We need a small air-driven rotary actuator: the wrist that turns a gripper between two positions on a pick-and-place machine. The buyers are plants that build and run their own assembly cells and repair them too, so their fitters must be able to change whatever wears on a bench. Plan on 1,500 a year.

It should swing 90 degrees in about 0.3 s at 5.5 bar, with 1.36 kg and 0.00126 kg m² on the tool face, and give 2.5 N m at 6.9 bar. Each end of the swing must be adjustable, at least 5 degrees further out and 12 back, and must repeat within 0.1 mm at 100 mm from the axis. At rest the tool face has to stand 2,224 N of push, 334 N of pull and 28 N m of tilt. Keep it inside a 95 mm circle and under 37 mm high. Only on the air connection side may it reach out further, to 80 mm from the axis, not counting the tubes. With fittings it should stay under 0.8 kg. It works in clean, dry halls, some unheated, so rate it for -35 to 80 °C.

The host plate has four 10-32 screws on 25.4 x 63.5 mm and two 3/16 in dowels 63.5 mm apart. Tools need four 8-32 threads on a 57.15 mm circle and four 1/8 in dowel holes on 44.45 mm. Air is dry and filtered, 2 to 7 bar, through two 4 mm tubes from a four-way valve. The host also has a dump valve and a soft-start valve. We have lathes, mills, grinding, gear cutting, a laser, presses and printers in house, and we know good foundries, moulders, forges, heat treaters and platers.

**Design reasoning**

The swing asks for little power. Height is the difficulty: 37 mm must hold a bearing that stands 28 N m of tilt, the drive, and stops that catch the load twice a cycle.

**2.5 N m in a flat housing**

A vane would be the simplest drive, but its seal is rectangular, and a plant cannot buy that over the counter. Round piston cups it can. So I take pistons with racks cut into their sides, turning a pinion under the table.

A 19.05 mm bore has 285 mm² of area, which gives 197 N at 6.9 bar. Two such racks on a 16-tooth pinion of module 0.8 (6.4 mm pitch radius) give 2 x 197 x 6.4 = 2.52 N m, and 90 degrees takes 10.05 mm of stroke. One piston on the same pinion would need a 27 mm bore. Table, bearing and clamp plate take the top 10.65 mm with their running gap, so even at 37 mm high only 26.4 mm would remain, with no walls. One rack would also push the pinion sideways. Two opposed racks cancel, so the pinion hangs from the table with no lower bearing. A 5 mm bearing below would bring my 33 mm to 38.

Each rack meshes over 15.4 mm, so a tooth root sees about 197 / (15.4 x 0.8 x 0.3) = 53 MPa. Pinion and racks are hardened O1 tool steel, mainly against wear. The pinion's teeth run on into a toothed hole in the table, which makes the drive joint.

**Carrying the tool face**

One thin four-point ball bearing, 63.5 x 76.2 x 6.35 mm, lies under the table, outside the tool screws. It is bought to a 5 kN rating. The thrust is 2.2 kN, and the tilt amounts to about 4 x 28 / 0.07 = 1.6 kN.

The bearing is preloaded, so its seats must not change with temperature. In an aluminium housing the outer ring would gain 0.05 mm of play at 80 °C. I therefore seat it in a C45 lock ring, and the inner ring on a 42CrMo4 clamp plate. The table's aluminium boss starts 0.07 mm smaller than the bearing's bore. It gains 0.042 mm on it over 60 degrees, so it stays clear.

Six M3 screws from below clamp the inner ring between plate and table. Eight M2 screws from the base draw the lock ring's lip onto the outer ring. The tool face stays free of our screw heads.

**Stopping the load**

Screws against the pistons would be easy to fit, but the blow would then pass through the teeth. A mean speed of 5.2 rad/s suggests up to 10.5 at the end. That is 0.237 m/s at the stop's radius of 22.55 mm, where the rated inertia acts as 2.5 kg. With a stop stiffness of about 35 kN/mm, the blow is 0.237 x √(2.5 x 3.5e7) = 2.2 kN, or 50 N m. Through the teeth that would be 3.9 kN a mesh, twenty times the working load. Tooth backlash would also lie between stop and tool.

So the table is stopped directly. A lug fixed to it would meet two in-line screws 45 degrees off their axis. Instead, an arc in the underside of the clamp plate picks up a sliding puck and drives it along a slot onto either M4 screw. At the blow the arc's end faces are within 11.5 degrees of square, over the whole setting range.

The puck's struck faces are crowned to 12 mm radius and touch over 2.55 mm of height: 0.418 x √(2200 x 210000 / (2.55 x 12)) = 1,620 MPa. That calls for hardened O1 against induction-hardened arc ends. The blow lands 4.3 mm above the screw's axis and tips the puck with 9.5 N m, so a steel gib holds its ledge down. Four 6 mm dowels on a 52 mm circle take the 50 N m into the table, about 480 N each if they share evenly.

Each stop screw sets its end from 8 degrees over to 15 under. At the inmost setting 4.5 mm of thread still holds: 2200 / (π x 4 x 4.5) = 39 MPa in the aluminium. If a screw is backed out too far, the slot's end catches the puck between 8 and 9 degrees over, before a piston bottoms.

**Air and speed**

Both racks should push in both directions. Ports at both ends of the bores would do it, but would put fittings on the far side, where the 95 mm circle applies. So each front chamber feeds the back of the other bore through drilled passages, one route high and one low so that they never meet. Four pressed 5 mm balls close the drill entries.

Each plug holds a brass restrictor with a small cup seal. Incoming air folds the lip; outgoing air must take a 0.4 mm orifice. Choked flow there is about 0.126 mm² x 200 m/s x 0.8 = 20 cm³/s, and a stroke pushes out 5.7 cm³, which takes 0.29 s. The stems, elbows and 4 mm tubes are catalogue parts. There is no wiring.

**Making 1,500 a year**

The body is 6061, turned and milled from bar. Nearly every face that matters needs cutting anyway, and the wall between puck slot and right bore is only 0.8 mm, where a casting's pores could leak. Hard anodising gives the bores a running surface. Rear piston cups go in lip first past the side pocket and the pinion's window, so the bore is relieved there, with a ramp that folds the lip back in. The table and plugs are also 6061, hard anodised. The steel rings are turned; puck and gib are milled.

**Closing it up, and opening it again**

Balls, ring dowel, puck and gib go into the body first. A gauge seated in both plug mouths holds the racks at mid-stroke by flats on their ends. Table, pinion, bearing, lock ring and clamp plate are built as one group and pinned at mid-swing through a rim hole. The group drops in, and the lock ring finds its dowel on the right tooth only. Ring screws, plugs, stop screws and fittings follow.

Plug seals come out with the plugs, by a pin spanner. For the piston cups a fitter undoes the eight base screws, lifts out the table group and draws the racks. The bearing sits behind pressed dowels. The tool threads go right through the table, so four long screws should jack the plate off.

**Against the brief**

The model still has the 16-tooth pinion, with the racks, bores, body and orifices sized for it, a lock ring and bearing seats with play, plain nitrile seals, and stop locks weaker than the blow; the changes to these that I call for below are not yet in it.

- Torque: 2.52 N m from the air. If seals and mesh take a fifth, about 2.0 N m reaches the tool, so as net torque it is missed. Before release it needs a 20-tooth pinion, which gives 2 x 197 x 8 = 3.15 N m, or 2.5 net with nothing to spare, so the loss must first be measured. The 12.6 mm stroke asks for longer racks and bores, a wider body and a wider orifice, still to be checked against the 95 mm circle, 0.8 kg and 0.3 s.
- Time: 0.29 s by calculation; to be tested, as is running at 2 bar.
- Payload: 1.36 kg is 13 N, far below the pull rating; met. The blow from the inertia is an estimate; to be tested.
- End settings: 8 degrees out and 15 back; met.
- Repeatability: 0.1 mm at 100 mm is 0.023 mm at the puck; missed. The 2.2 kN blow also pushes the bearing sideways, and may shift the lock ring within its 0.04 mm of play. The ring screws hold it with only about 1 kN of friction, and the full play makes 0.18 mm at 100 mm. The bearing's seats add 0.02 mm on the clamp plate and 0.01 mm in the lock ring, so they too must lose their play, without upsetting the preload. Before release the ring needs a hold without play along the puck's path, strong enough for the blow. Two more dowels like the one that clocks it would each take 1.1 kN, or 350 MPa of shear, at every swing, which is too much to trust. The hold must also let the body outgrow the ring by 0.06 mm across at 80 °C. Its form, fit and life are still to be worked out, and the repeatability then tested.
- Push and pull: the push takes 2.2 of the bearing's 5 kN. Over the plug threads the body's roof is about 1.6 mm under the bearing's outer ring and 1.3 mm just inside it, and its stress has still to be worked out. Pull is met: the plate screws clamp with about 6 kN and the ring screws with 7 kN, against 334 N of pull.
- Tilt: the bearing carries it even on top of the full push, with 2.2 + 1.6 = 3.8 kN of its 5 kN. If all of it came as one force on the rim's edge, I estimate about 210 MPa there; to be tested.
- Size: 85.7 mm across plus a 0.5 mm nameplate, 33 mm high, fittings to 70 mm from the axis; met with 16 teeth, open with 20.
- Mass: about 0.7 kg with fittings; met with 16 teeth, open with 20. If the longer bores take the body out to 94 mm, its 30.2 mm of height gains 35 cm³ of aluminium, or about 0.1 kg, which reaches the limit.
- Temperature: the bearing seats hold at 80 °C. At -35 °C the body closes the lock ring's 0.04 mm of play and grips it lightly, and the nitrile stiffens; to be tested. Standard nitrile ends near -30 °C, so the seals need a low-temperature grade. The makers must also confirm 7 bar at 80 °C for tubes and fittings.
- Bench repair: met for the piston cups and O-rings with the rack gauge, which we send with every order; to be tested for the bearing, the pressed-in pinion and the small cups behind the pressed-in restrictors. With the table group out, the puck comes out once the gib is unscrewed. The clamp plate's dowel holes are made together with the table's, so those two must be sold as a matched pair.
- Interfaces: met, with 10-32 threads on 25.4 x 63.5 mm, 3/16 in dowel holes 63.5 mm apart, 8-32 threads on 57.15 mm and 1/8 in holes on 44.45 mm. Tool screws may enter only 6.3 mm, or they press on the clamp plate.

There are three more weak spots, and the first and last stay open. A full blow can open the jam between stop and lock screw, so the lock screw needs fresh thread lock after each setting. The jam has only about 1.5 kN, and needs more than the blow's 2.2 kN or another lock. Only a narrow gap covers the bearing, which suits clean halls and no others. And the restrictors brake only against a filled chamber: after a dump, 2.5 N m over 90 degrees would bring 3.9 J to the stop instead of 0.07 J, and 5 J with 20 teeth. Air must therefore return through the host's soft-start valve. Whether it does so after every dump is a question to the buyer, not yet answered.

design.py (build123d, millimetres) builds the pieces and their assembly, and ends with product, the parts list, where each made piece names the folder of its shop programs. Its other words: bodies: what moves as one, the first standing still; joins: how the copies of a body hold; joints: a tree, each at 0 in the pose drawn; after: joints that move first; holds_by: the pair that keeps a setting, or hand, or load; flexible: thin and springy; stops: copies that meet at the end of a range; couples: gears, screws, belts and cables; followers: pushed along until they touch; order: each copy with the way it comes from, and how far; show: about six seconds of the product at work; stands: false if it is held, hung or bolted down; mounted: what a wall, door or bench holds; pushed: stays until it is moved on; yearly: how many are made in a year; spec: the ratings, loads, sizes and flows of such a product; drives: what moves each axis; tools: tool points with their payload; tolerances: datums, sizes and fits that matter, by piece. Part 1 of 2:

FILE: design.py
"""A flat pneumatic rotary actuator. Two piston racks turn a pinion that is splined into the turntable."""
import math

from build123d import *


# ---- Outside
OUTER_D = 85.7  # body and turntable, 3 3/8 in
HEIGHT = 33  # base to tool face
BODY_H = 30.2
RIM_T = 2.5
EDGE = 0.3  # broken edges and lead-ins
GAP = 0.2  # between what turns and what stands, and behind each clamp
OUTER_R = OUTER_D / 2

# ---- Threads: major diameter and pitch
PITCH_32 = 25.4 / 32
NO8, NO10 = 4.17, 4.83  # 8-32 UNC and 10-32 UNF
NO8_CORE, NO10_CORE = 3.4, 4.0
PLUG_THREAD, PLUG_CORE = 20.64, 19.85  # 13/16-32 UN

# ---- Motion
SWING = 90
TABLE_ANGLE = -12.6  # the table's hole lines from the bores
OFF_MIDDLE = TABLE_ANGLE + SWING / 2

# ---- Pinion and racks
MODULE = 0.8
TEETH = 16
PRESSURE_ANGLE = 20
BACKLASH = 0.04  # off each tooth
PITCH_R = MODULE * TEETH / 2
TIP_R = PITCH_R + MODULE
ROOT_R = PITCH_R - 1.25 * MODULE
PINION_L = 30
SPLINE_PRESS = 0.02  # on each flank and tip; pressed in from below with retaining compound
SPLINE_D = 14  # the teeth are topped where they lie in the table, which leaves a shoulder under its hub
SPLINE_MOUTH_D = 12.6
SPLINE_MINOR_R = 5.75  # clears the hob's root radius
RATIO = math.radians(PITCH_R)  # mm of rack a degree

BORE_D = 19.05  # 3/4 in
BORE_Y, BORE_Z = 11.1, 11.2
BORE_DRILL = 18.5
BORE_END, BORE_REAMED = 25.6, 25
RACK_D = 18.97
RACK_FLAT = 13.2  # half the length of the toothed flat
RACK_LAND = 14.5  # the seal grooves start here
RACK_GAPS = 9
RACK_ROOT = 0.5  # inside corners, against cracks in the quench
CUP_ID, CUP_H = 12.7, 3.2  # U-cup 1/2 x 3/4 x 1/8 in
CUP_GROOVE = 3.5
BUTTON_D, BUTTON_T = 16.5, 1.2  # keeps the cup on
BUTTON_FLAT = 7.25  # from the axis, on the tooth side: the setting gauge holds the rack by it
RACK_END = RACK_LAND + CUP_GROOVE + BUTTON_T
RACK_PITCH_LINE = BORE_Y - PITCH_R
POCKET_D, POCKET_Z = 15, 2.6  # round the pinion
# Each rear cup goes in lip first past two windows. There the bore is relieved beyond the free lip, and a ball-honed ramp folds the lip back in.
WINDOW_RELIEF_D, WINDOW_RELIEF_OUT, WINDOW_FROM, WINDOW_TO = 19.3, 0.6, -2, 7.4  # set towards the pinion pocket
SCALLOP_RELIEF_D, SCALLOP_RELIEF_OUT = 18.8, 0.55  # set towards the side pocket
RAMP_DEEP = 0.75

# ---- Bearing: thin section, four-point contact, preloaded, 2 1/2 x 3 x 1/4 in
BEARING_ID, BEARING_OD, BEARING_B = 63.5, 76.2, 6.35
BEARING_BALL, BEARING_BALLS, BEARING_EDGE = 3.18, 40, 0.4
BEARING_PITCH = (BEARING_ID + BEARING_OD) / 2
BEARING_TOP = 29.5
BEARING_Z = BEARING_TOP - BEARING_B
INNER_SHOULDER_D, OUTER_SHOULDER_D = 67, 72.6  # each touches one ring only
PLATE_D, SEAT_D = BEARING_ID - 0.02, BEARING_OD + 0.01  # both seats are steel and leave the preload as it is: the middles of g6 on the clamp plate and H6 in the lock ring
BOSS_D = BEARING_ID - 0.07  # the table's aluminium boss stays clear of the inner ring up to 80 C

# ---- Turntable, depths from the tool face
DOWEL_PCD, TOOL_DOWEL_D = 44.45, 3.175  # tool face: 1/8 in dowels on 1 3/4 in
TAPPED_PCD = 57.15  # tool face: 8-32 UNC on 2 1/4 in
ACCESS_PCD, ACCESS_D = 79.4, 2.5  # rim holes: a pin through one of them finds the lock ring's timing hole
MOUTH = 0.15  # chamfer round the tool face's holes
SHOULDER_T = HEIGHT - BEARING_TOP
ROOT_T, ROOT_D, RIM_D = SHOULDER_T - GAP, 69, 75.4  # the rim thickens in a cone towards its root
BOSS_T = 6.3
HUB_D, HUB_T = 21, 8.9

# ---- Clamp plate, from its top face
PLATE_TOP = HEIGHT - BOSS_T - GAP  # the screws still clamp an inner ring that is 0.13 under its width
PLATE_HOLE = 30
PLATE_SEAT = PLATE_TOP - BEARING_Z
PLATE_H = PLATE_SEAT + 0.6
ARC_ID, ARC_OD, ARC_DEEP, ARC_CORNER, ARC_ROOT = 24, 59, 3.1, 2.6, 0.5  # the arc in its underside, open to the centre hole, in which the puck's head stands
SCREW_PCD, SCREW_ANGLES = 56, (60, 120, 150)  # each way from the arc's middle: the plate goes on one way only
SCREW_D, SCREW_L, SCREW_HEAD, SCREW_CLEAR, SCREW_SUNK = 3, 8, 6.72, 3.4, 0.1  # ISO 10642 M3 x 8 at 0.6 N m
SCREW_CORE, SCREW_TAPPED, SCREW_DRILLED = 2.5, 4.75, 5.5
PIN_PCD, PIN_ANGLES = 52, (80, 100)  # four dowels, pressed into plate and table, carry the blow on the stop
PIN_D, PIN_L, PIN_DEEP = 6, 8, 4.4  # ISO 2338
PIN_PRESS, PIN_CORE, PIN_DRILLED = 0.02, 5.8, 4.9

# ---- Lock ring, from its underside: it houses the whole width of the bearing, and eight screws from the base draw its lip down
PILOT_D, PILOT_PLAY = 83.4, 0.04  # the body's bore for it
RING_Z = BEARING_Z + GAP
RING_SEAT = BEARING_TOP - RING_Z
RING_H = HEIGHT - RIM_T - GAP - RING_Z
RING_TIP = RING_H - (ROOT_T - RIM_T) * (RIM_D - OUTER_SHOULDER_D) / (RIM_D - ROOT_D)  # the lip follows the table's cone
RING_PCD, RING_SCREWS, RING_STEP = 79.8, 8, 40  # degrees from screw to screw; none stands between the plugs
RING_SCREW_D, RING_SCREW_L, RING_SCREW_HEAD, RING_SCREW_HEAD_H = 2, 20, 3.8, 2  # ISO 4762 M2 x 20 at 0.35 N m
RING_CORE, RING_TAPPED, RING_DRILLED = 1.6, 4.8, 5.6
RING_CLEAR, RING_BORE_D, RING_BORE_Z = 2.4, 4.2, 7.4  # in the body
RING_PIN_D, RING_PIN_L, RING_PIN_DEEP, RING_PIN_CORE, RING_PIN_DRILLED = 2, 6, 3.3, 1.8, 4  # ISO 2338 m6 in H7: it clocks the ring
RING_HOLE_D, RING_HOLE_DEEP = 2.1, 3  # from below for that dowel, from above for the timing pin

# ---- Stops: either end of the plate's arc drives the puck along its slot onto a screw. The blow lands above the screw,
# so a gib holds the puck's ledge down, and guides its outer flank. Slot, puck, arc and racks are packed with lithium grease with MoS2.
STOP_Y, STOP_Z = -21.6, 19.5
STOP_MOUTH_D, STOP_MOUTH_X = 4.7, 35.5
STOP_D, STOP_L, STOP_PITCH, STOP_KEY = 4, 14, 0.7, 2  # ISO 4026 M4 x 14
LOCK_L = 5  # a hollow lock screw jams it from behind at 1.2 N m, with removable thread lock; the key reaches through
UNDERTRAVEL, OVERTRAVEL, SET_OVER = 15, 8, 0.3  # degrees by which each screw can set its end of the swing, and its setting as delivered
FACE_LEAD = (UNDERTRAVEL - OVERTRAVEL) / 2  # the arc's radial end faces strike the puck square amid that range
ARC_ANGLE, ARC_HALF = -SWING / 2, SWING / 2 - FACE_LEAD
FLOOR_Z, FLOOR_D, STEP_Z = PLATE_TOP - PLATE_H - GAP, 67.6, 22.8  # the body's floor, and the step under the balls
PUCK_Y, SLOT_Z = -22.55, 17.3  # the path of the puck's head, and the slot's floor
PUCK_L, PUCK_W, PUCK_H, PUCK_CORNER, PUCK_R = 16, 6.1, 7.8, 1, 0.5
PUCK_HEAD, PUCK_CROWN, PUCK_STEP = 8.7, 12, 4.7  # the head's length, the radius of its struck faces, and the height at which they start
LEDGE_W, LEDGE_T, PUCK_PLAY = 2, 2.3, 0.05  # the puck's ledge runs under the gib; the play is at each side and over the ledge
SLOT_L, SLOT_R = 35, 1.6
SLOT_Y, SLOT_W = PUCK_Y - LEDGE_W / 2, PUCK_W + LEDGE_W + 2 * PUCK_PLAY
GIB_L, GIB_W, GIB_T, GIB_PITCH = 22, 9.4, 2.5, 13
GIB_BACK_R, GIB_FRONT_R, GIB_CHAMFER = 3, 1, 0.6  # it fits its seat one way only; the chamfer clears the ledge's root
GIB_Y, GIB_Z = PUCK_Y - (PUCK_W + GIB_W) / 2 - PUCK_PLAY, SLOT_Z + LEDGE_T + PUCK_PLAY
GIB_TAPPED, GIB_DRILLED = 6.5, 7.5  # the gib's screws take 1.2 N m

# ---- Air passages: each front chamber feeds the back of the other bore
PASSAGE_D = 4.7  # 3 mm would serve, but no drill that fine is long enough
PASSAGE_Y, PASSAGE_DZ = 22.4, 6.8  # the left one lies above the bores' axes, the right one below
PASSAGE_FRONT, CROSS_X = -26.5, 29.3
LINK_D, LINK_DZ = 6, 5.9  # from each bore's end into its cross passage
SCALLOP_D, SCALLOP_W, SCALLOP_OUT = 12, 1.5, 6.5  # from each front chamber into its passage
BALL_D, BALL_SEAT_D, BALL_MOUTH_D, BALL_SEAT_L = 5, 4.97, 5.2, 2.2  # pressed in with sealant
BALL_MOUTH_X, BALL_MOUTH_Y, BALL_SUNK = 34.7, 28.4, 1.3

# ---- Port plugs, depths from the outer face
PLUG_X = 44
PLUG_HEAD_D, PLUG_HEAD_L = 19, 5.7
PLUG_MOUTH_D = 20.8
PLUG_THREAD_END, PLUG_LAND_END, PLUG_L = 10.7, 13.5, 17.3
PLUG_TAPPED = 12
PLUG_LAND_D, PLUG_NOSE_D, LEAD_IN = 19.6, 18.9, 30  # the cone between them seats on the bore's lead-in, at 2 N m with thread lock
ORING_ID, ORING_CORD = 16, 1.5
ORING_GROOVE_D, ORING_GROOVE_W, ORING_AT = 16.6, 2, 15.4
SPANNER_PCD, SPANNER_D, SPANNER_DEEP = 12.7, 1.6, 3
PLUG_TURN = {1: 16, -1: 82}
PORT_TAPPED = 7  # air port: 10-32 UNF
CHECK_ID, CHECK_OD, CHECK_H, CHECK_DEEP = 4.76, 9.525, 2.4, 5.5  # U-cup 3/16 x 3/8 x 3/32 in
FLANGE_SEAT_D, FLANGE_D, FLANGE_AF, FLANGE_T = 10.5, 10.56, 8.5, 2  # restrictor
RESTRICTOR_L, ORIFICE_D, RESTRICTOR_BORE, RESTRICTOR_DEEP = 5, 0.4, 2, 3  # the orifice gives 0.3 s a stroke

# ---- Base: four 10-32 UNF threads and two 3/16 in dowel holes
MOUNT_X, MOUNT_Y = 12.7, 31.75
MOUNT_TAPPED, MOUNT_DRILLED = 9, 11
MOUNT_DOWEL_D, MOUNT_DOWEL_CORE, MOUNT_REAMED, MOUNT_DOWEL_DRILLED = 4.7625, 4.5, 6, 7

# ---- Fittings
WASHER_D, WASHER_T = 8, 0.5
STEM_AF, STEM_L = 6.35, 8.3
STUD_AF, STUD_HEAD, STUD_SLOT, STUD_CORNERS = 7.5, 1.8, 0.8, 8.4  # the head's corners are turned off, and chamfered on both sides
FITTING_THREAD_L, FITTING_BORE = 4.8, 2.4
ELBOW_W, ELBOW_L, ELBOW_BACK, ELBOW_CONE = 9.525, 22.4, 4.7, 1.4
ELBOW_TILT = {1: 5, -1: -8}
STEM_TURN = {1: 10, -1: 10}
STUD_TURN = {1: -20, -1: -25}
CARTRIDGE_D, COLLET_D, COLLET_FLANGE_D, COLLET_OUT = 8.2, 5.4, 6.2, 2.6
COLLET_IN, COLLET_HEAD_D, COLLET_HEAD_L, COLLET_BITE, TUBE_IN = 5, 6, 1.5, 0.08, 10
CAP_D, CAP_L = 7.2, 3
TUBE_D, TUBE_BORE, TUBE_STRAIGHT = 4, 2.5, 4  # push-in fitting for 4 mm (5/32 in) tube
TUBE_BEND = {1: (110, 12), -1: (75, 19)}  # radius and angle

# ---- Nameplate
LABEL_L, LABEL_H, LABEL_T = 50.8, 25.4, 0.5
LABEL_Z, LABEL_ANGLE = 2.2, -89

UP = (Align.CENTER, Align.CENTER, Align.MIN)
DOWN = (Align.CENTER, Align.CENTER, Align.MAX)
SIDES = (1, -1)  # left (+y) and right


def polar(r, degrees):
    return r * math.cos(math.radians(degrees)), r * math.sin(math.radians(degrees))


def circle_of(pcd, count=4):
    return [polar(pcd / 2, 360 * k / count) for k in range(count)]


def either_side(pcd, angles, middle=0):
    return [polar(pcd / 2, middle + way * a) for a in angles for way in SIDES]


def point_of(d, angle=140):
    """The length of a drill's point."""
    return d / 2 / math.tan(math.radians(angle / 2))


def half_section(*points):
    """A closed outline of (radius, z), ready to be revolved about z."""
    with BuildSketch(Plane.XZ) as outline:
        with BuildLine():
            Polyline(*points, close=True)
        make_face()
    return outline.sketch


def hole(*steps, point=0, mouth=0):
    """What a stepped hole takes away, from z = 0 down. steps: (diameter, depth); point: the drill's angle; mouth: its chamfer."""
    (d, _), top = steps[0], mouth
    outline = [(0, 0), (d / 2 + mouth, 0)] if mouth else [(0, 0)]
    for d, depth in steps:
        outline += [(d / 2, -top), (d / 2, -depth)]
        top = depth
    with BuildPart() as cutter:
        revolve(half_section(*outline, (0, -top - (point_of(d, point) if point else 0))), Axis.Z)
    return cutter.part


def facing(at, outward):
    """A plane on a face, for holes that go in against outward."""
    return Plane(origin=at, z_dir=outward)


def flank(play, inner, tip):
    """Points of one involute flank as (radius, degrees from the tooth's middle), from inner out to tip."""
    alpha = math.radians(PRESSURE_ANGLE)
    base = PITCH_R * math.cos(alpha)
    start = (math.pi * MODULE / 2 - BACKLASH) / (2 * PITCH_R) + math.tan(alpha) - alpha + play / base
    radii = [base + (tip - base) * (k / 5) ** 1.5 for k in range(6)]
    return [(inner, math.degrees(start))] + [(r, math.degrees(start - math.tan(a := math.acos(base / r)) + a)) for r in radii]


def gear_outline(play, inner, tip):
    """The pinion's section, or the toothed hole that takes it. A tooth points along x."""
    side, step = flank(play, inner, tip), 360 / TEETH
    with BuildSketch() as gear:
        with BuildLine():
            for k in range(TEETH):
                rising, falling = ([polar(r, k * step + way * a) for r, a in side] for way in (-1, 1))
                for points in (rising, falling):
                    Line(points[0], points[1])
                    Spline(*points[1:])
                ThreePointArc(rising[-1], polar(tip, k * step), falling[-1])
                ThreePointArc(falling[0], polar(inner, (k + 0.5) * step), polar(inner, (k + 1) * step - side[0][1]))
        make_face()
    return gear.sketch


def puck_at(overtravel):
    """x of the puck's middle, when the table has turned by overtravel past its end."""
    angle = math.radians(FACE_LEAD + overtravel)
    return -PUCK_Y * math.tan(angle) + PUCK_CROWN * (1 / math.cos(angle) - 1) + PUCK_HEAD / 2


def towards_passage(side, out):
    """y and z of a point that lies out from a bore's axis, towards its long passage."""
    way = Vector(PASSAGE_Y - BORE_Y, PASSAGE_DZ).normalized() * out
    return side * (BORE_Y + way.X), BORE_Z + side * way.Y


def cone_length(large, small):
    return (large - small) / 2 / math.tan(math.radians(LEAD_IN))


def seal_relief(d, length):
    """What a relief and the ramp behind it take away, from z = 0 down."""
    end = length + cone_length(2 * RAMP_DEEP, 0)
    with BuildPart() as cutter:
        revolve(half_section((0, 0), (d / 2, 0), (d / 2, -length), (d / 2 - RAMP_DEEP, -end), (0, -end)), Axis.Z)
    return cutter.part


CROSS_END = {1: -BORE_Y - 1.5, -1: -PASSAGE_Y - 0.5}  # y at which each cross passage ends
BORE_START = PLUG_LAND_END + cone_length(PLUG_LAND_D, BORE_D)  # from the plug's face
MOUNT_HOLES = [(x * MOUNT_X, y * MOUNT_Y) for y in SIDES for x in SIDES]
MOUNT_DOWELS = [(0, y * MOUNT_Y) for y in SIDES]
SPLINE = (-SPLINE_PRESS, SPLINE_MINOR_R, SPLINE_D / 2 - SPLINE_PRESS)
TABLE_SCREWS, TABLE_PINS = either_side(SCREW_PCD, SCREW_ANGLES, ARC_ANGLE), either_side(PIN_PCD, PIN_ANGLES, ARC_ANGLE)
RING_HOLES = [polar(RING_PCD / 2, RING_STEP * (k - (RING_SCREWS - 1) / 2)) for k in range(RING_SCREWS)]
RING_PIN, TIMING_HOLE = (RING_PCD / 2, 0), polar(ACCESS_PCD / 2, SWING / 2)
GIB_HOLES = [(end * GIB_PITCH / 2, GIB_Y) for end in SIDES]
GIB_SEAT = (GIB_L + 2 * GAP, SLOT_Y - (GIB_Y - GIB_W / 2 - GAP))  # length, and width from the slot's middle
PUCK_X = puck_at(SET_OVER)
STOP_X = PUCK_X + PUCK_L / 2  # the screws' tips


def make_body():
    with BuildPart() as body:
        # the turned blank: the lock ring's pilot, the bearing's shoulder, step, floor and pinion pocket
        revolve(half_section(
            (0, 0), (OUTER_R - EDGE, 0), (OUTER_R, EDGE), (OUTER_R, BODY_H - EDGE), (OUTER_R - EDGE, BODY_H),
            (PILOT_D / 2 + EDGE, BODY_H), (PILOT_D / 2, BODY_H - EDGE), (PILOT_D / 2, BEARING_Z),
            (OUTER_SHOULDER_D / 2, BEARING_Z), (OUTER_SHOULDER_D / 2, STEP_Z), (FLOOR_D / 2, STEP_Z), (FLOOR_D / 2, FLOOR_Z),
            (POCKET_D / 2 + EDGE, FLOOR_Z), (POCKET_D / 2, FLOOR_Z - EDGE), (POCKET_D / 2, POCKET_Z), (0, POCKET_Z)), Axis.Z)

        # two blind cylinders: mouth, plug thread, lead-in, reamed bore, and the reliefs for the rear cup
        bore = half_section(
            (0, 0), (PLUG_MOUTH_D / 2, 0), (PLUG_MOUTH_D / 2, -PLUG_HEAD_L), (PLUG_THREAD / 2, -PLUG_HEAD_L), (PLUG_THREAD / 2, -PLUG_TAPPED),
            (PLUG_CORE / 2, -PLUG_TAPPED), (PLUG_CORE / 2, cone_length(PLUG_CORE, BORE_D) - BORE_START), (BORE_D / 2, -BORE_START),
            (BORE_D / 2, -PLUG_X - BORE_REAMED), (BORE_DRILL / 2, -PLUG_X - BORE_REAMED), (BORE_DRILL / 2, -PLUG_X - BORE_END), (0, -PLUG_X - BORE_END))
        for side in SIDES:
            plane = facing((-PLUG_X, side * BORE_Y, BORE_Z), (-1, 0, 0))
            revolve(plane.location * bore, Axis(plane.origin, plane.z_dir), mode=Mode.SUBTRACT)
            with Locations(facing((WINDOW_FROM, side * (BORE_Y - WINDOW_RELIEF_OUT), BORE_Z), (-1, 0, 0))):
                add(seal_relief(WINDOW_RELIEF_D, WINDOW_TO - WINDOW_FROM), mode=Mode.SUBTRACT)
            with Locations(facing((PLUG_L - PLUG_X, *towards_passage(side, SCALLOP_RELIEF_OUT)), (-1, 0, 0))):
                add(seal_relief(SCALLOP_RELIEF_D, SCALLOP_W), mode=Mode.SUBTRACT)

        # air: side pocket, long passage, cross passage, and the link into the other bore's end
        for side in SIDES:
            z = BORE_Z + side * PASSAGE_DZ
            with Locations(facing((PLUG_L - PLUG_X, *towards_passage(side, SCALLOP_OUT)), (-1, 0, 0))):
                Cylinder(SCALLOP_D / 2, SCALLOP_W, align=DOWN, mode=Mode.SUBTRACT)
            for at, outward, mouth, end in (((OUTER_R, side * PASSAGE_Y, z), (1, 0, 0), BALL_MOUTH_X, PASSAGE_FRONT),
                                            ((CROSS_X, OUTER_R, z), (0, 1, 0), BALL_MOUTH_Y, CROSS_END[side])):
                with Locations(facing(at, outward)):
                    add(hole((BALL_MOUTH_D, OUTER_R - mouth), (BALL_SEAT_D, OUTER_R - mouth + BALL_SEAT_L), (PASSAGE_D, OUTER_R - end),
                             point=118 if outward[0] else 140), mode=Mode.SUBTRACT)
            with Locations(facing((BORE_END, -side * BORE_Y, BORE_Z + side * LINK_DZ), (-1, 0, 0))):
                add(hole((LINK_D, CROSS_X - BORE_END), point=140), mode=Mode.SUBTRACT)

        # the puck's slot, a stop screw's hole into each of its ends, and the gib's seat beside it
        with BuildSketch(Plane.XY.offset(SLOT_Z)):
            with Locations((0, SLOT_Y)):
                RectangleRounded(SLOT_L, SLOT_W, SLOT_R)
        extrude(amount=BEARING_Z - SLOT_Z, mode=Mode.SUBTRACT)
        with Locations(*[facing((end * OUTER_R, STOP_Y, STOP_Z), (end, 0, 0)) for end in SIDES]):
            add(hole((STOP_MOUTH_D, OUTER_R - STOP_MOUTH_X), (STOP_D, OUTER_R - SLOT_L / 2 + SLOT_R)), mode=Mode.SUBTRACT)
        with BuildSketch(Plane.XY.offset(GIB_Z)):
            with Locations((0, SLOT_Y)):
                RectangleRounded(*GIB_SEAT, GIB_BACK_R + GAP, align=(Align.CENTER, Align.MAX))
        extrude(amount=BEARING_Z - GIB_Z, mode=Mode.SUBTRACT)
        with Locations(*[(x, y, GIB_Z) for x, y in GIB_HOLES]):
            add(hole((SCREW_D, GIB_TAPPED), (SCREW_CORE, GIB_DRILLED), point=140, mouth=MOUTH), mode=Mode.SUBTRACT)

        # the lock ring's dowel, and its screws from the base
        with Locations((*RING_PIN, BEARING_Z)):
            add(hole((RING_PIN_D, RING_PIN_DEEP), (RING_PIN_CORE, RING_PIN_DRILLED), point=140), mode=Mode.SUBTRACT)
        with Locations(*[facing((x, y, 0), (0, 0, -1)) for x, y in RING_HOLES]):
            CounterBoreHole(RING_CLEAR / 2, RING_BORE_D / 2, RING_BORE_Z, BEARING_Z)

        # the base's threads and dowel holes
        with Locations(*[facing((x, y, 0), (0, 0, -1)) for x, y in MOUNT_HOLES]):
            add(hole((NO10, MOUNT_TAPPED), (NO10_CORE, MOUNT_DRILLED), point=140, mouth=MOUTH), mode=Mode.SUBTRACT)
        with Locations(*[facing((x, y, 0), (0, 0, -1)) for x, y in MOUNT_DOWELS]):
            add(hole((MOUNT_DOWEL_D, MOUNT_REAMED), (MOUNT_DOWEL_CORE, MOUNT_DOWEL_DRILLED), point=140, mouth=EDGE), mode=Mode.SUBTRACT)
    return body.part


def make_turntable():
    """z = 0 is the tool face."""
    with BuildPart() as table:
        revolve(half_section(
            (0, 0), (OUTER_R - EDGE, 0), (OUTER_R, -EDGE), (OUTER_R, MOUTH - RIM_T), (OUTER_R - MOUTH, -RIM_T),
            (RIM_D / 2, -RIM_T), (ROOT_D / 2, -ROOT_T), (INNER_SHOULDER_D / 2, -ROOT_T), (INNER_SHOULDER_D / 2, -SHOULDER_T),
            (BOSS_D / 2, -SHOULDER_T), (BOSS_D / 2, EDGE - BOSS_T), (BOSS_D / 2 - EDGE, -BOSS_T),
            (HUB_D / 2, -BOSS_T), (HUB_D / 2, EDGE - HUB_T), (HUB_D / 2 - EDGE, -HUB_T),
            (SPLINE_MOUTH_D / 2, -HUB_T), (0, SPLINE_MOUTH_D / 2 - HUB_T)), Axis.Z)
        extrude(gear_outline(*SPLINE), amount=-HUB_T, mode=Mode.SUBTRACT)
        for pcd, d in ((DOWEL_PCD, TOOL_DOWEL_D), (TAPPED_PCD, NO8)):
            with PolarLocations(pcd / 2, 4):
                add(hole((d, BOSS_T), mouth=MOUTH), mode=Mode.SUBTRACT)
        with PolarLocations(ACCESS_PCD / 2, 4):
            Hole(ACCESS_D / 2)
        # from below: the clamp plate's screws and dowels
        with Locations(*[facing((x, y, -BOSS_T), (0, 0, -1)) for x, y in TABLE_SCREWS]):
            add(hole((SCREW_D, SCREW_TAPPED), (SCREW_CORE, SCREW_DRILLED), mouth=MOUTH), mode=Mode.SUBTRACT)
        with Locations(*[facing((x, y, -BOSS_T), (0, 0, -1)) for x, y in TABLE_PINS]):
            add(hole((PIN_D - PIN_PRESS, PIN_DEEP), (PIN_CORE, PIN_DRILLED), mouth=MOUTH), mode=Mode.SUBTRACT)
    return table.part


def make_pinion():
    """z = 0 is the end that lies flush in the table; the other end is chamfered to find the racks."""
    with BuildPart() as pinion:
        revolve(half_section((0, 0), (SPLINE_D / 2 - MOUTH, 0), (SPLINE_D / 2, -MOUTH), (SPLINE_D / 2, -HUB_T), (TIP_R + 1, -HUB_T),
                             (TIP_R + 1, MODULE + 1 - PINION_L), (TIP_R - MODULE, -PINION_L), (0, -PINION_L)), Axis.Z)
        extrude(gear_outline(0, ROOT_R, TIP_R), amount=-PINION_L, mode=Mode.INTERSECT)
    return pinion.part


def make_rack():
    """A double piston along x, with its teeth towards +y."""
    r, cup, button = RACK_D / 2, CUP_ID / 2, BUTTON_D / 2
    end = [(RACK_LAND - EDGE, r), (RACK_LAND, r - EDGE), (RACK_LAND, cup), (RACK_END - BUTTON_T, cup), (RACK_END - BUTTON_T, button),
           (RACK_END - 2 * EDGE, button), (RACK_END, button - 2 * EDGE), (RACK_END, 0)]
    tip, root = RACK_PITCH_LINE + MODULE, RACK_PITCH_LINE - 1.25 * MODULE
    half = [(math.pi * MODULE / 2 + BACKLASH) / 2 + (y - RACK_PITCH_LINE) * math.tan(math.radians(PRESSURE_ANGLE)) for y in (root, tip)]
    with BuildPart() as rack:
        with BuildSketch() as section:
            Polygon(*[(-x, y) for x, y in end], *end[::-1], align=None)
            fillet([v for v in section.vertices() if math.isclose(v.Y, cup)], RACK_ROOT)
        revolve(axis=Axis.X)
        with BuildSketch():
            with Locations((0, tip)):
                RectangleRounded(2 * RACK_FLAT, r, RACK_ROOT, align=(Align.CENTER, Align.MIN))
            with GridLocations(math.pi * MODULE, 0, RACK_GAPS, 1):
                Polygon((-half[0], root), (half[0], root), (half[1], tip), (-half[1], tip), align=None)
            with Locations(*[(way * RACK_END, BUTTON_FLAT) for way in SIDES]):
                Rectangle(2 * (BUTTON_T + RACK_ROOT), r, align=(Align.CENTER, Align.MIN))
        extrude(amount=r, both=True, mode=Mode.SUBTRACT)
    return rack.part


def plug_outline():
    """(radius, depth) from the nose to the outer face."""
    nose, land, thread, head = PLUG_NOSE_D / 2, PLUG_LAND_D / 2, PLUG_THREAD / 2, PLUG_HEAD_D / 2
    return [(nose - EDGE, PLUG_L), (nose, PLUG_L - EDGE), (nose, PLUG_LAND_END + cone_length(PLUG_LAND_D, PLUG_NOSE_D)), (land, PLUG_LAND_END),
            (land, PLUG_THREAD_END), (thread, PLUG_THREAD_END - (thread - land)), (thread, PLUG_HEAD_L), (head, PLUG_HEAD_L), (head, MOUTH), (head - MOUTH, 0)]


def make_port_plug():
    """z = 0 is the outer face."""
    with BuildPart() as plug:
        revolve(half_section((0, -PLUG_L), *[(r, -depth) for r, depth in plug_outline()], (0, 0)), Axis.Z)
        with BuildSketch(Plane.XZ):
            with Locations((ORING_GROOVE_D / 2, -ORING_AT)):
                Rectangle(2 * ORING_CORD, ORING_GROOVE_W, align=(Align.MIN, Align.CENTER))
        revolve(axis=Axis.Z, mode=Mode.SUBTRACT)
        add(hole((NO10, PORT_TAPPED), (NO10_CORE, PLUG_L), mouth=MOUTH), mode=Mode.SUBTRACT)
        with Locations(facing((0, 0, -PLUG_L), (0, 0, -1))):
            add(hole((FLANGE_SEAT_D, FLANGE_T), (CHECK_OD, CHECK_DEEP), mouth=EDGE), mode=Mode.SUBTRACT)
        with PolarLocations(SPANNER_PCD / 2, 2):
            add(hole((SPANNER_D, SPANNER_DEEP), point=118), mode=Mode.SUBTRACT)
    return plug.part


def make_restrictor():
    """Air comes in past the flats and the check cup's lip, and leaves through the orifice alone. z = 0 faces the piston."""
    with BuildPart() as restrictor:
        revolve(half_section((0, 0), (FLANGE_D / 2, 0), (FLANGE_D / 2, FLANGE_T - MOUTH), (FLANGE_D / 2 - MOUTH, FLANGE_T), (CHECK_ID / 2, FLANGE_T),
                             (CHECK_ID / 2, RESTRICTOR_L - EDGE), (CHECK_ID / 2 - EDGE, RESTRICTOR_L), (0, RESTRICTOR_L)), Axis.Z)
        Box(FLANGE_AF, FLANGE_AF, RESTRICTOR_L, align=UP, mode=Mode.INTERSECT)
        with Locations((0, 0, RESTRICTOR_L)):
            add(hole((RESTRICTOR_BORE, RESTRICTOR_DEEP), point=118), mode=Mode.SUBTRACT)
            Hole(ORIFICE_D / 2)
    return restrictor.part


def make_lock_ring():
    """z = 0 is its underside; the lip bears on the bearing's outer ring."""
    r, seat = (PILOT_D - PILOT_PLAY) / 2, SEAT_D / 2
    with BuildPart() as ring:
        revolve(half_section((seat + EDGE, 0), (r - EDGE, 0), (r, EDGE), (r, RING_H - MOUTH), (r - MOUTH, RING_H), (RIM_D / 2, RING_H),
                             (OUTER_SHOULDER_D / 2, RING_TIP), (OUTER_SHOULDER_D / 2, RING_SEAT), (seat, RING_SEAT), (seat, EDGE)), Axis.Z)
        with Locations(*[facing((x, y, 0), (0, 0, -1)) for x, y in RING_HOLES]):
            add(hole((RING_SCREW_D, RING_TAPPED), (RING_CORE, RING_DRILLED), point=140, mouth=MOUTH), mode=Mode.SUBTRACT)
        with Locations(facing((*RING_PIN, 0), (0, 0, -1))):
            add(hole((RING_HOLE_D, RING_HOLE_DEEP), point=140, mouth=EDGE), mode=Mode.SUBTRACT)
        with Locations((*TIMING_HOLE, RING_H)):
            add(hole((RING_HOLE_D, RING_HOLE_DEEP), point=118), mode=Mode.SUBTRACT)
    return ring.part


def make_clamp_plate():
    """z = 0 is its top. The arc in its underside lies about +x; its hardened ends strike the puck."""
    r, lip = PLATE_D / 2, INNER_SHOULDER_D / 2
    with BuildPart() as plate:
        revolve(half_section((0, 0), (r - EDGE, 0), (r, -EDGE), (r, -PLATE_SEAT), (lip, -PLATE_SEAT), (lip, -PLATE_H), (0, -PLATE_H)), Axis.Z)
        with BuildSketch(Plane.XY.offset(-PLATE_H)) as arc:
            with BuildLine():
                inner, outer = (CenterArc((0, 0), d / 2, -ARC_HALF, 2 * ARC_HALF) for d in (ARC_ID, ARC_OD))
                for end in (0, 1):
                    Line(inner @ end, outer @ end)
            make_face()
            fillet(arc.vertices(), ARC_CORNER)
        extrude(amount=ARC_DEEP, mode=Mode.SUBTRACT)
        fillet(plate.edges().filter_by_position(Axis.Z, ARC_DEEP - PLATE_H - 0.01, ARC_DEEP - PLATE_H + 0.01).filter_by(Plane.XY), ARC_ROOT)
        Hole(PLATE_HOLE / 2)
        with Locations(*[facing((x, y, -PLATE_H), (0, 0, -1)) for x, y in either_side(SCREW_PCD, SCREW_ANGLES)]):
            CounterSinkHole(SCREW_CLEAR / 2, SCREW_HEAD / 2 + SCREW_SUNK, PLATE_H, 90)
        with Locations(*[facing((x, y, -PLATE_H), (0, 0, -1)) for x, y in either_side(PIN_PCD, PIN_ANGLES)]):
            add(hole((PIN_D - PIN_PRESS, PLATE_H), mouth=EDGE), mode=Mode.SUBTRACT)
    return plate.part


def make_puck():
    """z = 0 lies on the slot's floor, under the head. The screws meet its flat ends, the plate the crowned ends of its head."""
    with BuildPart() as puck:
        with BuildSketch() as base:
            with Locations((0, -LEDGE_W / 2)):
                Rectangle(PUCK_L, PUCK_W + LEDGE_W)
            chamfer(base.vertices(), PUCK_CORNER)
        extrude(amount=PUCK_H)
        with BuildSketch(Plane.YZ):
            with Locations((-PUCK_W / 2, LEDGE_T)):
                RectangleRounded(PUCK_W, PUCK_H, PUCK_R, align=(Align.MAX, Align.MIN))
        extrude(amount=PUCK_L, both=True, mode=Mode.SUBTRACT)
        for end in SIDES:
            centre = end * (PUCK_HEAD / 2 - PUCK_CROWN)
            with BuildSketch(Plane.XZ):
                with Locations((centre + PUCK_CROWN, PUCK_STEP)):
                    RectangleRounded(PUCK_L, PUCK_H, PUCK_R, align=Align.MIN)
            revolve(axis=Axis((centre, 0, 0), (0, 0, 1)), mode=Mode.SUBTRACT)
    return puck.part


def make_gib():
    """z = 0 lies on its seat; the edge towards +y guides the puck."""
    with BuildPart() as gib:
        with BuildSketch() as outline:
            Rectangle(GIB_L, GIB_W)
            fillet(outline.vertices().group_by(Axis.Y)[0], GIB_BACK_R)
            fillet(outline.vertices().group_by(Axis.Y)[-1], GIB_FRONT_R)
        extrude(amount=GIB_T)
        with BuildSketch(Plane.YZ):
            Polygon((GIB_W / 2 - GIB_CHAMFER, 0), (GIB_W / 2, 0), (GIB_W / 2, GIB_CHAMFER), align=None)
        extrude(amount=GIB_L, both=True, mode=Mode.SUBTRACT)
        with Locations((0, 0, GIB_T)), GridLocations(GIB_PITCH, 0, 2, 1):
            CounterSinkHole(SCREW_CLEAR / 2, SCREW_HEAD / 2 + SCREW_SUNK, GIB_T, 90)
    return gib.part


LABEL_ARC = math.degrees(LABEL_L / (OUTER_R + LABEL_T / 2))


def make_nameplate():
    """Rolled to the body's wall, about +x."""
    with BuildPart() as label:
        with BuildSketch(Plane.XZ.rotated((0, 0, -LABEL_ARC / 2))):
            with Locations((OUTER_R, 0)):
                Rectangle(LABEL_T, LABEL_H, align=Align.MIN)
        revolve(axis=Axis.Z, revolution_arc=LABEL_ARC)
    return label.part


# ---- Bought parts

def bearing_ring(bore, outer):
    with BuildPart() as ring:
        with BuildSketch(Plane.XZ) as section:
            with Locations(((bore + outer) / 4, BEARING_B / 2)):
                Rectangle((outer - bore) / 2, BEARING_B)
            chamfer(section.vertices(), BEARING_EDGE)
            with Locations((BEARING_PITCH / 2, BEARING_B / 2)):
                Circle(BEARING_BALL * 0.52, mode=Mode.SUBTRACT)
        revolve(axis=Axis.Z)
    return ring.part


def make_bearing_outer_ring():
    return bearing_ring(BEARING_PITCH + BEARING_BALL * 0.6, BEARING_OD)


def make_bearing_inner_ring():
    return bearing_ring(BEARING_ID, BEARING_PITCH - BEARING_BALL * 0.6)


def make_bearing_balls():
    with BuildPart() as balls:
        with BuildSketch(Plane.XZ):  # the cage
            with Locations((BEARING_PITCH / 2, BEARING_B / 2 + BEARING_BALL * 0.2)):
                Rectangle(BEARING_BALL * 0.35, BEARING_BALL * 0.8)
        revolve(axis=Axis.Z)
        with Locations((0, 0, BEARING_B / 2)):
            with PolarLocations(BEARING_PITCH / 2, BEARING_BALLS):
                Sphere(BEARING_BALL / 2)
    return balls.part


def u_cup(bore, outer, height):
    """Heel on z = 0, lips towards +z; drawn free, so each lip stands past the face that it presses."""
    r, w = bore / 2, (outer - bore) / 2
    shape = [(0.5, 0.5), (0.25, 1), (0.05, 1), (-0.1, 0.85), (0.04, 0.4), (0.04, 0.1), (0.14, 0), (0.96, 0), (0.96, 0.4), (1.1, 0.85), (0.95, 1), (0.75, 1)]
    with BuildPart() as cup:
        revolve(half_section(*[(r + across * w, up * height) for across, up in shape]), Axis.Z)
    return cup.part


def make_piston_seal():
    return u_cup(CUP_ID, BORE_D, CUP_H)


def make_check_seal():
    return u_cup(CHECK_ID, CHECK_OD, CHECK_H)


def make_plug_o_ring():
    """Stretched into its groove."""
    with BuildPart() as ring:
        Torus((ORING_GROOVE_D + ORING_CORD) / 2, ORING_CORD / 2)
    return ring.part


def make_passage_ball():
    with BuildPart() as ball:
        Sphere(BALL_D / 2)
    return ball.part


def socket(across_flats):
    with BuildSketch() as hexagon:
        RegularPolygon(across_flats / 2, 6, major_radius=False)
    return hexagon.sketch


def make_stop_screw():
    with BuildPart() as screw:
        Cylinder(STOP_D / 2, STOP_L, align=DOWN)
        chamfer(screw.edges().sort_by(Axis.Z)[0], 0.75)
        extrude(socket(STOP_KEY), amount=-0.45 * STOP_D, mode=Mode.SUBTRACT)
    return screw.part


def make_stop_lock_screw():
    with BuildPart() as screw:
        Cylinder(STOP_D / 2, LOCK_L, align=DOWN)
        chamfer(screw.edges().filter_by(GeomType.CIRCLE), EDGE)
        extrude(socket(STOP_KEY), amount=-LOCK_L, mode=Mode.SUBTRACT)
    return screw.part


def make_ring_screw():
    with BuildPart() as screw:
        Cylinder(RING_SCREW_HEAD / 2, RING_SCREW_HEAD_H, align=UP)
        Cylinder(RING_SCREW_D / 2, RING_SCREW_L, align=DOWN)
        chamfer(screw.edges().sort_by(Axis.Z)[0], 0.25)
        extrude(Plane.XY.offset(RING_SCREW_HEAD_H) * socket(1.5), amount=-1.1, mode=Mode.SUBTRACT)
    return screw.part


def make_plate_screw():
    head = (SCREW_HEAD - SCREW_D) / 2
    with BuildPart() as screw:
        revolve(half_section((0, 0), (SCREW_HEAD / 2, 0), (SCREW_D / 2, -head), (SCREW_D / 2, EDGE - SCREW_L), (SCREW_D / 2 - EDGE, -SCREW_L), (0, -SCREW_L)), Axis.Z)
        extrude(socket(2), amount=-1.3, mode=Mode.SUBTRACT)
    return screw.part


def dowel_pin(d, length):
    with BuildPart() as dowel:
        Cylinder(d / 2, length, align=UP)
        chamfer(dowel.edges().filter_by(GeomType.CIRCLE), d / 10)
    return dowel.part


def make_dowel():
    return dowel_pin(PIN_D, PIN_L)


def make_ring_dowel():
    return dowel_pin(RING_PIN_D, RING_PIN_L)


def make_sealing_washer():
    with BuildPart() as washer:
        Cylinder(WASHER_D / 2, WASHER_T)
        Hole(NO10 / 2)
    return washer.part


STEM_TAPPED = FITTING_THREAD_L + 1.5
STUD_L = 2 * WASHER_T + ELBOW_W + FITTING_THREAD_L


def make_stem():
    """Hexagon extension, 10-32 UNF outside and inside; z = 0 bears on the sealing washer."""
    with BuildPart() as stem:
        extrude(socket(STEM_AF), amount=STEM_L)
        Cylinder(NO10 / 2, WASHER_T + FITTING_THREAD_L, align=DOWN)
        chamfer(stem.edges().sort_by(Axis.Z)[0], 0.4)
        with Locations((0, 0, STEM_L)):
            CounterBoreHole(FITTING_BORE / 2, NO10 / 2, STEM_TAPPED)
    return stem.part


def make_banjo_screw():
    """Hollow stud with a slotted hexagon head; z = 0 bears on the sealing washer."""
    face = STUD_AF / 2 - 0.1
    with BuildPart() as stud:
        extrude(socket(STUD_AF), amount=STUD_HEAD)
        revolve(half_section((0, 0), (face, 0), (STUD_CORNERS / 2, EDGE), (STUD_CORNERS / 2, STUD_HEAD - EDGE), (face, STUD_HEAD), (0, STUD_HEAD)), Axis.Z, mode=Mode.INTERSECT)
        with Locations((0, 0, STUD_HEAD)):
            Box(2 * STUD_AF, STUD_SLOT, 1, align=DOWN, mode=Mode.SUBTRACT)
        Cylinder(NO10 / 2, STUD_L, align=DOWN)
        chamfer(stud.edges().sort_by(Axis.Z)[0], 0.4)
        with Locations((0, 0, -STUD_L)):
            Cylinder(FITTING_BORE / 2, STUD_L - ELBOW_W / 3, align=UP, mode=Mode.SUBTRACT)
        with Locations((0, 0, -WASHER_T - ELBOW_W / 2)):
            Cylinder(1, 2 * NO10, rotation=(0, 90, 0), mode=Mode.SUBTRACT)
    return stud.part


ELBOW_END = ELBOW_L - ELBOW_BACK


def make_elbow():
    """Square swivel block with its push-in cartridge: the stud runs along z, the tube comes from +x."""
    face, corner = ELBOW_W / 2 - 0.1, ELBOW_W / math.sqrt(2) + 0.1
    with BuildPart() as elbow:
        with BuildSketch():
            Polygon((-ELBOW_BACK, 0), (ELBOW_END, 0), (ELBOW_END, face), (ELBOW_END - ELBOW_CONE, corner), (ELBOW_CONE - ELBOW_BACK, corner), (-ELBOW_BACK, face), align=None)
        revolve(axis=Axis.X)
        Box(2 * ELBOW_L, ELBOW_W, ELBOW_W, mode=Mode.INTERSECT)
        Hole(NO10 / 2 + 0.05)
        Cylinder(NO10 / 2 + 0.8, ELBOW_W / 2, mode=Mode.SUBTRACT)  # the gallery round the stud
        with Locations(facing((ELBOW_END, 0, 0), (1, 0, 0))):
            Hole(CARTRIDGE_D / 2 + 0.25, 0.5)
            Cylinder(CARTRIDGE_D / 2, 1)  # the cartridge's rim
            Cylinder(COLLET_D / 2, 1, mode=Mode.SUBTRACT)
            add(hole((COLLET_D, COLLET_IN - COLLET_HEAD_L), (COLLET_HEAD_D, COLLET_IN), (TUBE_D, TUBE_IN), (TUBE_BORE, ELBOW_END)), mode=Mode.SUBTRACT)
    return elbow.part


def make_collet():
    """Four springy jaws bite the tube, and their heads are caught in the cartridge; z = 0 is the elbow's end face."""
    neck, bore, jaw = COLLET_HEAD_L - COLLET_IN, TUBE_D / 2 + 0.05, TUBE_D / 2 - COLLET_BITE
    with BuildPart() as collet:
        revolve(half_section((jaw, -COLLET_IN), (COLLET_HEAD_D / 2, -COLLET_IN), (COLLET_HEAD_D / 2, neck), (COLLET_D / 2, neck), (COLLET_D / 2, COLLET_OUT - 1),
                             (COLLET_FLANGE_D / 2, COLLET_OUT - 1), (COLLET_FLANGE_D / 2, COLLET_OUT - EDGE), (COLLET_FLANGE_D / 2 - EDGE, COLLET_OUT),
                             (bore, COLLET_OUT), (bore, neck + 0.5), (jaw, neck)), Axis.Z)
        with PolarLocations(0, 2, angular_range=180):
            Box(CARTRIDGE_D, 0.5, COLLET_IN, align=DOWN, mode=Mode.SUBTRACT)
    return collet.part


def make_release_cap():
    top = 1 + CAP_L
    with BuildPart() as cap:
        revolve(half_section((COLLET_FLANGE_D / 2, 1), (CAP_D / 2, 1), (CAP_D / 2, top - 0.5), (CAP_D / 2 - 0.5, top), (TUBE_D / 2 + 0.1, top),
                             (TUBE_D / 2 + 0.1, COLLET_OUT), (COLLET_FLANGE_D / 2, COLLET_OUT)), Axis.Z)
    return cap.part


def tube_path(side):
    """From the tube's stop in the elbow along x; then it curves away from the body, as it came off the coil."""
    radius, angle = TUBE_BEND[side]
    with BuildLine(Plane.XZ) as path:
        straight = Line((-TUBE_IN, 0), (TUBE_STRAIGHT, 0))
        CenterArc((TUBE_STRAIGHT, radius), radius, -90, angle)
    return path.line


def tube(side):
    with BuildPart() as hose:
        with BuildSketch(Plane.YZ.offset(-TUBE_IN)):
            Circle(TUBE_D / 2)
            Circle(TUBE_BORE / 2, mode=Mode.SUBTRACT)
        sweep(path=tube_path(side))
    return hose.part


def make_left_tube():
    return tube(1)


def make_right_tube():
    return tube(-1)


# ---- Places

STEM_AT = WASHER_T
ELBOW_AT = STEM_AT + STEM_L + WASHER_T + ELBOW_W / 2
STUD_AT = ELBOW_AT + ELBOW_W / 2 + WASHER_T
WASHERS_AT = [at - WASHER_T / 2 for at in (STEM_AT, ELBOW_AT - ELBOW_W / 2, STUD_AT)]


def on_table(z, x=0, y=0):
    return Rot(Z=TABLE_ANGLE) * Pos(x, y, z)


def on_rack(side):
    return Pos(-side * OFF_MIDDLE * RATIO, side * BORE_Y, BORE_Z) * Rot(Z=90 + 90 * side)


def on_port(side, out=0, turn=0):
    """z points out of the plug, x away from the other plug."""
    return Plane((-PLUG_X - out, side * BORE_Y, BORE_Z), x_dir=(0, side, 0), z_dir=(-1, 0, 0)).location * Rot(Z=turn)


def on_elbow(side, along=0):
    return on_port(side, ELBOW_AT, -side * ELBOW_TILT[side]) * Pos(along, 0, 0)


def on_stop(end, out):
    return facing((end * (STOP_X + out), STOP_Y, STOP_Z), (end, 0, 0)).location


def tube_mouth(side):
    return tuple((on_elbow(side, ELBOW_END) * Pos(Wire(tube_path(side).edges()).position_at(0.97))).position)

BALLS = [at for side in SIDES for at in ((BALL_MOUTH_X - BALL_SUNK, side * PASSAGE_Y, BORE_Z + side * PASSAGE_DZ), (CROSS_X, BALL_MOUTH_Y - BALL_SUNK, BORE_Z + side * PASSAGE_DZ))]

if __name__ == "__main__":
    rack, plug, restrictor = make_rack(), make_port_plug(), make_restrictor()
    piston_seal, check_seal, plug_ring, ball = make_piston_seal(), make_check_seal(), make_plug_o_ring(), make_passage_ball()
    stop_screw, lock_screw, ring_screw, plate_screw, dowel = make_stop_screw(), make_stop_lock_screw(), make_ring_screw(), make_plate_screw(), make_dowel()
    washer, stem, stud, elbow, collet = make_sealing_washer(), make_stem(), make_banjo_screw(), make_elbow(), make_collet()
    assembly = Compound(children=[
        Location() * make_body(),  # Body-1
        *[Pos(at) * ball for at in BALLS],  # Passage ball
        *[on_rack(side) * rack for side in SIDES],  # Piston rack
        *[on_rack(side) * Pos(end * RACK_LAND, 0, 0) * Rot(Y=90 * end) * piston_seal for side in SIDES for end in SIDES],  # Piston seal
        *[on_port(side, 0, PLUG_TURN[side]) * plug for side in SIDES],  # Port plug
        *[on_port(side, -ORING_AT) * plug_ring for side in SIDES],  # Plug O-ring
        *[on_port(side, -PLUG_L) * restrictor for side in SIDES],  # Restrictor
        *[on_port(side, CHECK_DEEP - PLUG_L) * Rot(X=180) * check_seal for side in SIDES],  # Check seal
        Pos(PUCK_X, PUCK_Y, SLOT_Z) * make_puck(),  # Puck-1
        Pos(0, GIB_Y, GIB_Z) * make_gib(),  # Gib-1
        *[Pos(x, y, GIB_Z + GIB_T - SCREW_SUNK) * plate_screw for x, y in GIB_HOLES],  # Gib screw with thread lock
        *[on_stop(end, STOP_L) * stop_screw for end in (-1, 1)],  # Stop screw
        *[on_stop(end, STOP_L + LOCK_L) * lock_screw for end in (-1, 1)],  # Stop lock screw
        Pos(0, 0, BEARING_Z) * make_bearing_outer_ring(),  # Bearing outer ring-1
        Pos(0, 0, BEARING_Z) * make_bearing_balls(),  # Bearing balls-1
        Pos(0, 0, BEARING_Z) * make_bearing_inner_ring(),  # Bearing inner ring-1
        Pos(0, 0, RING_Z) * make_lock_ring(),  # Lock ring-1
        Pos(*RING_PIN, BEARING_Z - RING_PIN_DEEP) * make_ring_dowel(),  # Ring dowel-1
        *[Pos(x, y, RING_BORE_Z) * Rot(X=180) * ring_screw for x, y in RING_HOLES],  # Ring screw with thread lock
        on_table(HEIGHT) * make_turntable(),  # Turntable-1
        on_table(HEIGHT) * make_pinion(),  # Pinion-1
        on_table(PLATE_TOP) * Rot(Z=ARC_ANGLE) * make_clamp_plate(),  # Clamp plate-1
        *[on_table(HEIGHT - BOSS_T + PIN_DEEP - PIN_L, x, y) * dowel for x, y in TABLE_PINS],  # Dowel
        *[on_table(PLATE_TOP - PLATE_H + SCREW_SUNK, x, y) * Rot(X=180) * plate_screw for x, y in TABLE_SCREWS],  # Plate screw with thread lock
        *[on_port(side, at) * washer for side in SIDES for at in WASHERS_AT],  # Sealing washer
        *[on_port(side, STEM_AT, STEM_TURN[side]) * stem for side in SIDES],  # Stem
        *[on_elbow(side) * elbow for side in SIDES],  # Elbow
        *[on_port(side, STUD_AT, STUD_TURN[side]) * stud for side in SIDES],  # Banjo screw
        *[on_elbow(side, ELBOW_END) * Rot(Y=90) * collet for side in SIDES],  # Collet
        on_elbow(1, ELBOW_END) * Rot(Y=90) * make_release_cap(),  # Release cap-1
        on_elbow(1, ELBOW_END) * make_left_tube(),  # Left tube-1
        on_elbow(-1, ELBOW_END) * make_right_tube(),  # Right tube-1
        Pos(0, 0, LABEL_Z) * Rot(Z=LABEL_ANGLE) * make_nameplate(),  # Nameplate-1
    ])


def thread(male, d, pitch, start, end):
    return {"male": male, "d": d, "pitch": pitch, "from": list(start), "to": list(end)}


def way(place, x, y, z):
    """A direction given on a placed piece, in the product's frame."""
    return [round(v, 6) for v in (place * Pos(x, y, z)).position - place.position]


def copies(name, count):
    return [f"{name}-{k + 1}" for k in range(count)]


ALUMINIUM = "aluminium 6061-T6"
YELLOW_BRASS = "#bba43e brass"
BEARING = "thin section bearing 63.5 x 76.2 x 6.35, four-point, preloaded, 5 kN"
PUSH_IN = "push-in swivel elbow 10-32, 4 mm tube, brass, 10 bar"
AIR_TUBE = "nylon air tube 4 x 2.5, black, 10 bar"
PLATE_SCREWS, DOWELS = copies("Plate screw with thread lock", len(TABLE_SCREWS)), copies("Dowel", len(TABLE_PINS))
SWING_RANGE = [-SWING - TABLE_ANGLE, -TABLE_ANGLE]
STOP_SCREWS, LOCK_SCREWS = copies("Stop screw", 2), copies("Stop lock screw", 2)
STOP_RANGE = [round(360 * (PUCK_X - puck_at(a)) / STOP_PITCH) for a in (OVERTRAVEL, -UNDERTRAVEL)]
AIR_BAR, STROKE_SECONDS = 6.9, 0.3
THRUST = round(AIR_BAR / 10 * math.pi * BORE_D ** 2 / 4)  # 197 N a rack
TORQUE = round(2 * THRUST * PITCH_R / 1000, 1)  # both racks push: 2.5 N m
TILT = 28  # N m on the bearing, at rest
BLOW = 2200  # N on a stop, when the table and the rated 0.00126 kg m2 arrive at 10.5 rad/s

# Supply: dry air at 2 to 7 bar from the host machine's four-way valve, whose dump valve is the stop. There are no electrics.
# The restrictors brake only against a filled chamber, so after a dump the air comes back through the host's soft-start valve.
# Left tube: front of the left bore and back of the right one, clockwise from above. Right tube: the other two chambers.
product = {
    "name": "Pneumatic rotary actuator",
    "yearly": 1500,
    "pieces": {
        "Body": {"folder": "body", "material": ALUMINIUM, "finish": "#6a6248 anodised aluminium", "threads": [
            *[thread(False, PLUG_THREAD, PITCH_32, (PLUG_HEAD_L - PLUG_X, side * BORE_Y, BORE_Z), (PLUG_TAPPED - PLUG_X, side * BORE_Y, BORE_Z)) for side in SIDES]]},
        "Turntable": {"folder": "turntable", "material": ALUMINIUM, "finish": "#786a38 anodised aluminium"},
        "Pinion": {"folder": "pinion", "material": "tool steel O1", "finish": "dark grey steel"},
        "Piston rack": {"folder": "rack", "material": "tool steel O1", "finish": "ground steel"},
        "Port plug": {"folder": "port_plug", "material": ALUMINIUM, "finish": "#55503c anodised aluminium", "threads": [
            thread(True, PLUG_THREAD, PITCH_32, (0, 0, -PLUG_HEAD_L), (0, 0, -PLUG_THREAD_END))]},
        "Restrictor": {"folder": "restrictor", "material": "brass C360", "finish": "brass"},
        "Lock ring": {"folder": "lock_ring", "material": "steel C45", "finish": "blackened steel"},
        "Clamp plate": {"folder": "clamp_plate", "material": "alloy steel 42CrMo4", "finish": "blackened steel"},
        "Puck": {"folder": "puck", "material": "tool steel O1", "finish": "blackened steel"},
        "Gib": {"folder": "gib", "material": "steel C45", "finish": "blackened steel"},
        "Nameplate": {"folder": "nameplate", "material": "aluminium 5052-H32", "finish": "#1e1e20 anodised aluminium"},
        "Bearing outer ring": {"bought": BEARING, "material": "bearing steel", "finish": "ground steel", "grams": 22},
        "Bearing inner ring": {"bought": BEARING, "material": "bearing steel", "finish": "ground steel", "grams": 20},
        "Bearing balls": {"bought": BEARING, "material": "steel balls in a brass cage", "finish": "brass", "grams": 7},
        "Piston seal": {"bought": "pneumatic U-cup seal 1/2 x 3/4 x 1/8 in, nitrile", "material": "rubber NBR", "finish": "black rubber", "grams": 0.5},
        "Check seal": {"bought": "pneumatic U-cup seal 3/16 x 3/8 x 3/32 in, nitrile", "material": "rubber NBR", "finish": "black rubber", "grams": 0.1},
        "Plug O-ring": {"bought": f"ORING {ORING_ID}x{ORING_CORD}", "material": "rubber NBR"},
        "Passage ball": {"bought": f"BALL {BALL_D}"},
        "Stop screw": {"bought": f"ISO4026 M{STOP_D}x{STOP_L}", "finish": "blackened steel"},
        "Stop lock screw": {"bought": "hollow-lock socket set screw M4 x 5", "material": "alloy steel", "finish": "blackened steel", "grams": 0.3,
                            "threads": [thread(True, STOP_D, STOP_PITCH, (0, 0, 0), (0, 0, -LOCK_L))]},
        "Ring screw with thread lock": {"bought": f"ISO4762 M{RING_SCREW_D}x{RING_SCREW_L}", "finish": "blackened steel"},
        "Plate screw with thread lock": {"bought": f"ISO10642 M{SCREW_D}x{SCREW_L}", "finish": "blackened steel"},
        "Gib screw with thread lock": {"bought": f"ISO10642 M{SCREW_D}x{SCREW_L}", "finish": "blackened steel"},
        "Dowel": {"bought": f"ISO2338 {PIN_D}x{PIN_L}", "finish": "ground steel"},
        "Ring dowel": {"bought": f"ISO2338 {RING_PIN_D}x{RING_PIN_L}", "finish": "ground steel"},
        "Sealing washer": {"bought": "sealing washer for 10-32 fittings, nylon", "material": "PA6", "finish": "#2c2c2a plastic", "grams": 0.02},
        "Stem": {"bought": "extension fitting 10-32, 1/4 in hexagon, brass", "material": "brass", "finish": YELLOW_BRASS, "grams": 1.9, "threads": [
            thread(True, NO10, PITCH_32, (0, 0, 0), (0, 0, -WASHER_T - FITTING_THREAD_L)),
            thread(False, NO10, PITCH_32, (0, 0, STEM_L), (0, 0, STEM_L - STEM_TAPPED))]},
        "Banjo screw": {"bought": "hollow banjo screw 10-32, slotted hexagon head, brass", "material": "brass", "finish": YELLOW_BRASS, "grams": 2.6, "threads": [
            thread(True, NO10, PITCH_32, (0, 0, STEM_TAPPED - STUD_L), (0, 0, -STUD_L))]},
        "Elbow": {"bought": PUSH_IN, "material": "brass", "finish": YELLOW_BRASS, "grams": 12.5},
        "Collet": {"bought": PUSH_IN, "material": "brass", "finish": YELLOW_BRASS, "grams": 0.7, "flexible": True},
        "Release cap": {"bought": PUSH_IN, "material": "acetal (POM)", "finish": "black plastic", "grams": 0.1},
        "Left tube": {"bought": AIR_TUBE, "material": "PA12", "finish": "black plastic", "grams": 0.3},
        "Right tube": {"bought": AIR_TUBE, "material": "PA12", "finish": "black plastic", "grams": 0.3},
    },
    "bodies": {
        "body": ["Body-1"],
        "table": ["Turntable-1", "Pinion-1", "Clamp plate-1", "Bearing inner ring-1", *DOWELS, *PLATE_SCREWS],
        "left rack": ["Piston rack-1", "Piston seal-1", "Piston seal-2"],
        "right rack": ["Piston rack-2", "Piston seal-3", "Piston seal-4"],
        "puck": ["Puck-1"],
        "front stop": STOP_SCREWS[:1],
        "rear stop": STOP_SCREWS[1:],
        "front lock": LOCK_SCREWS[:1],
        "rear lock": LOCK_SCREWS[1:],
    },
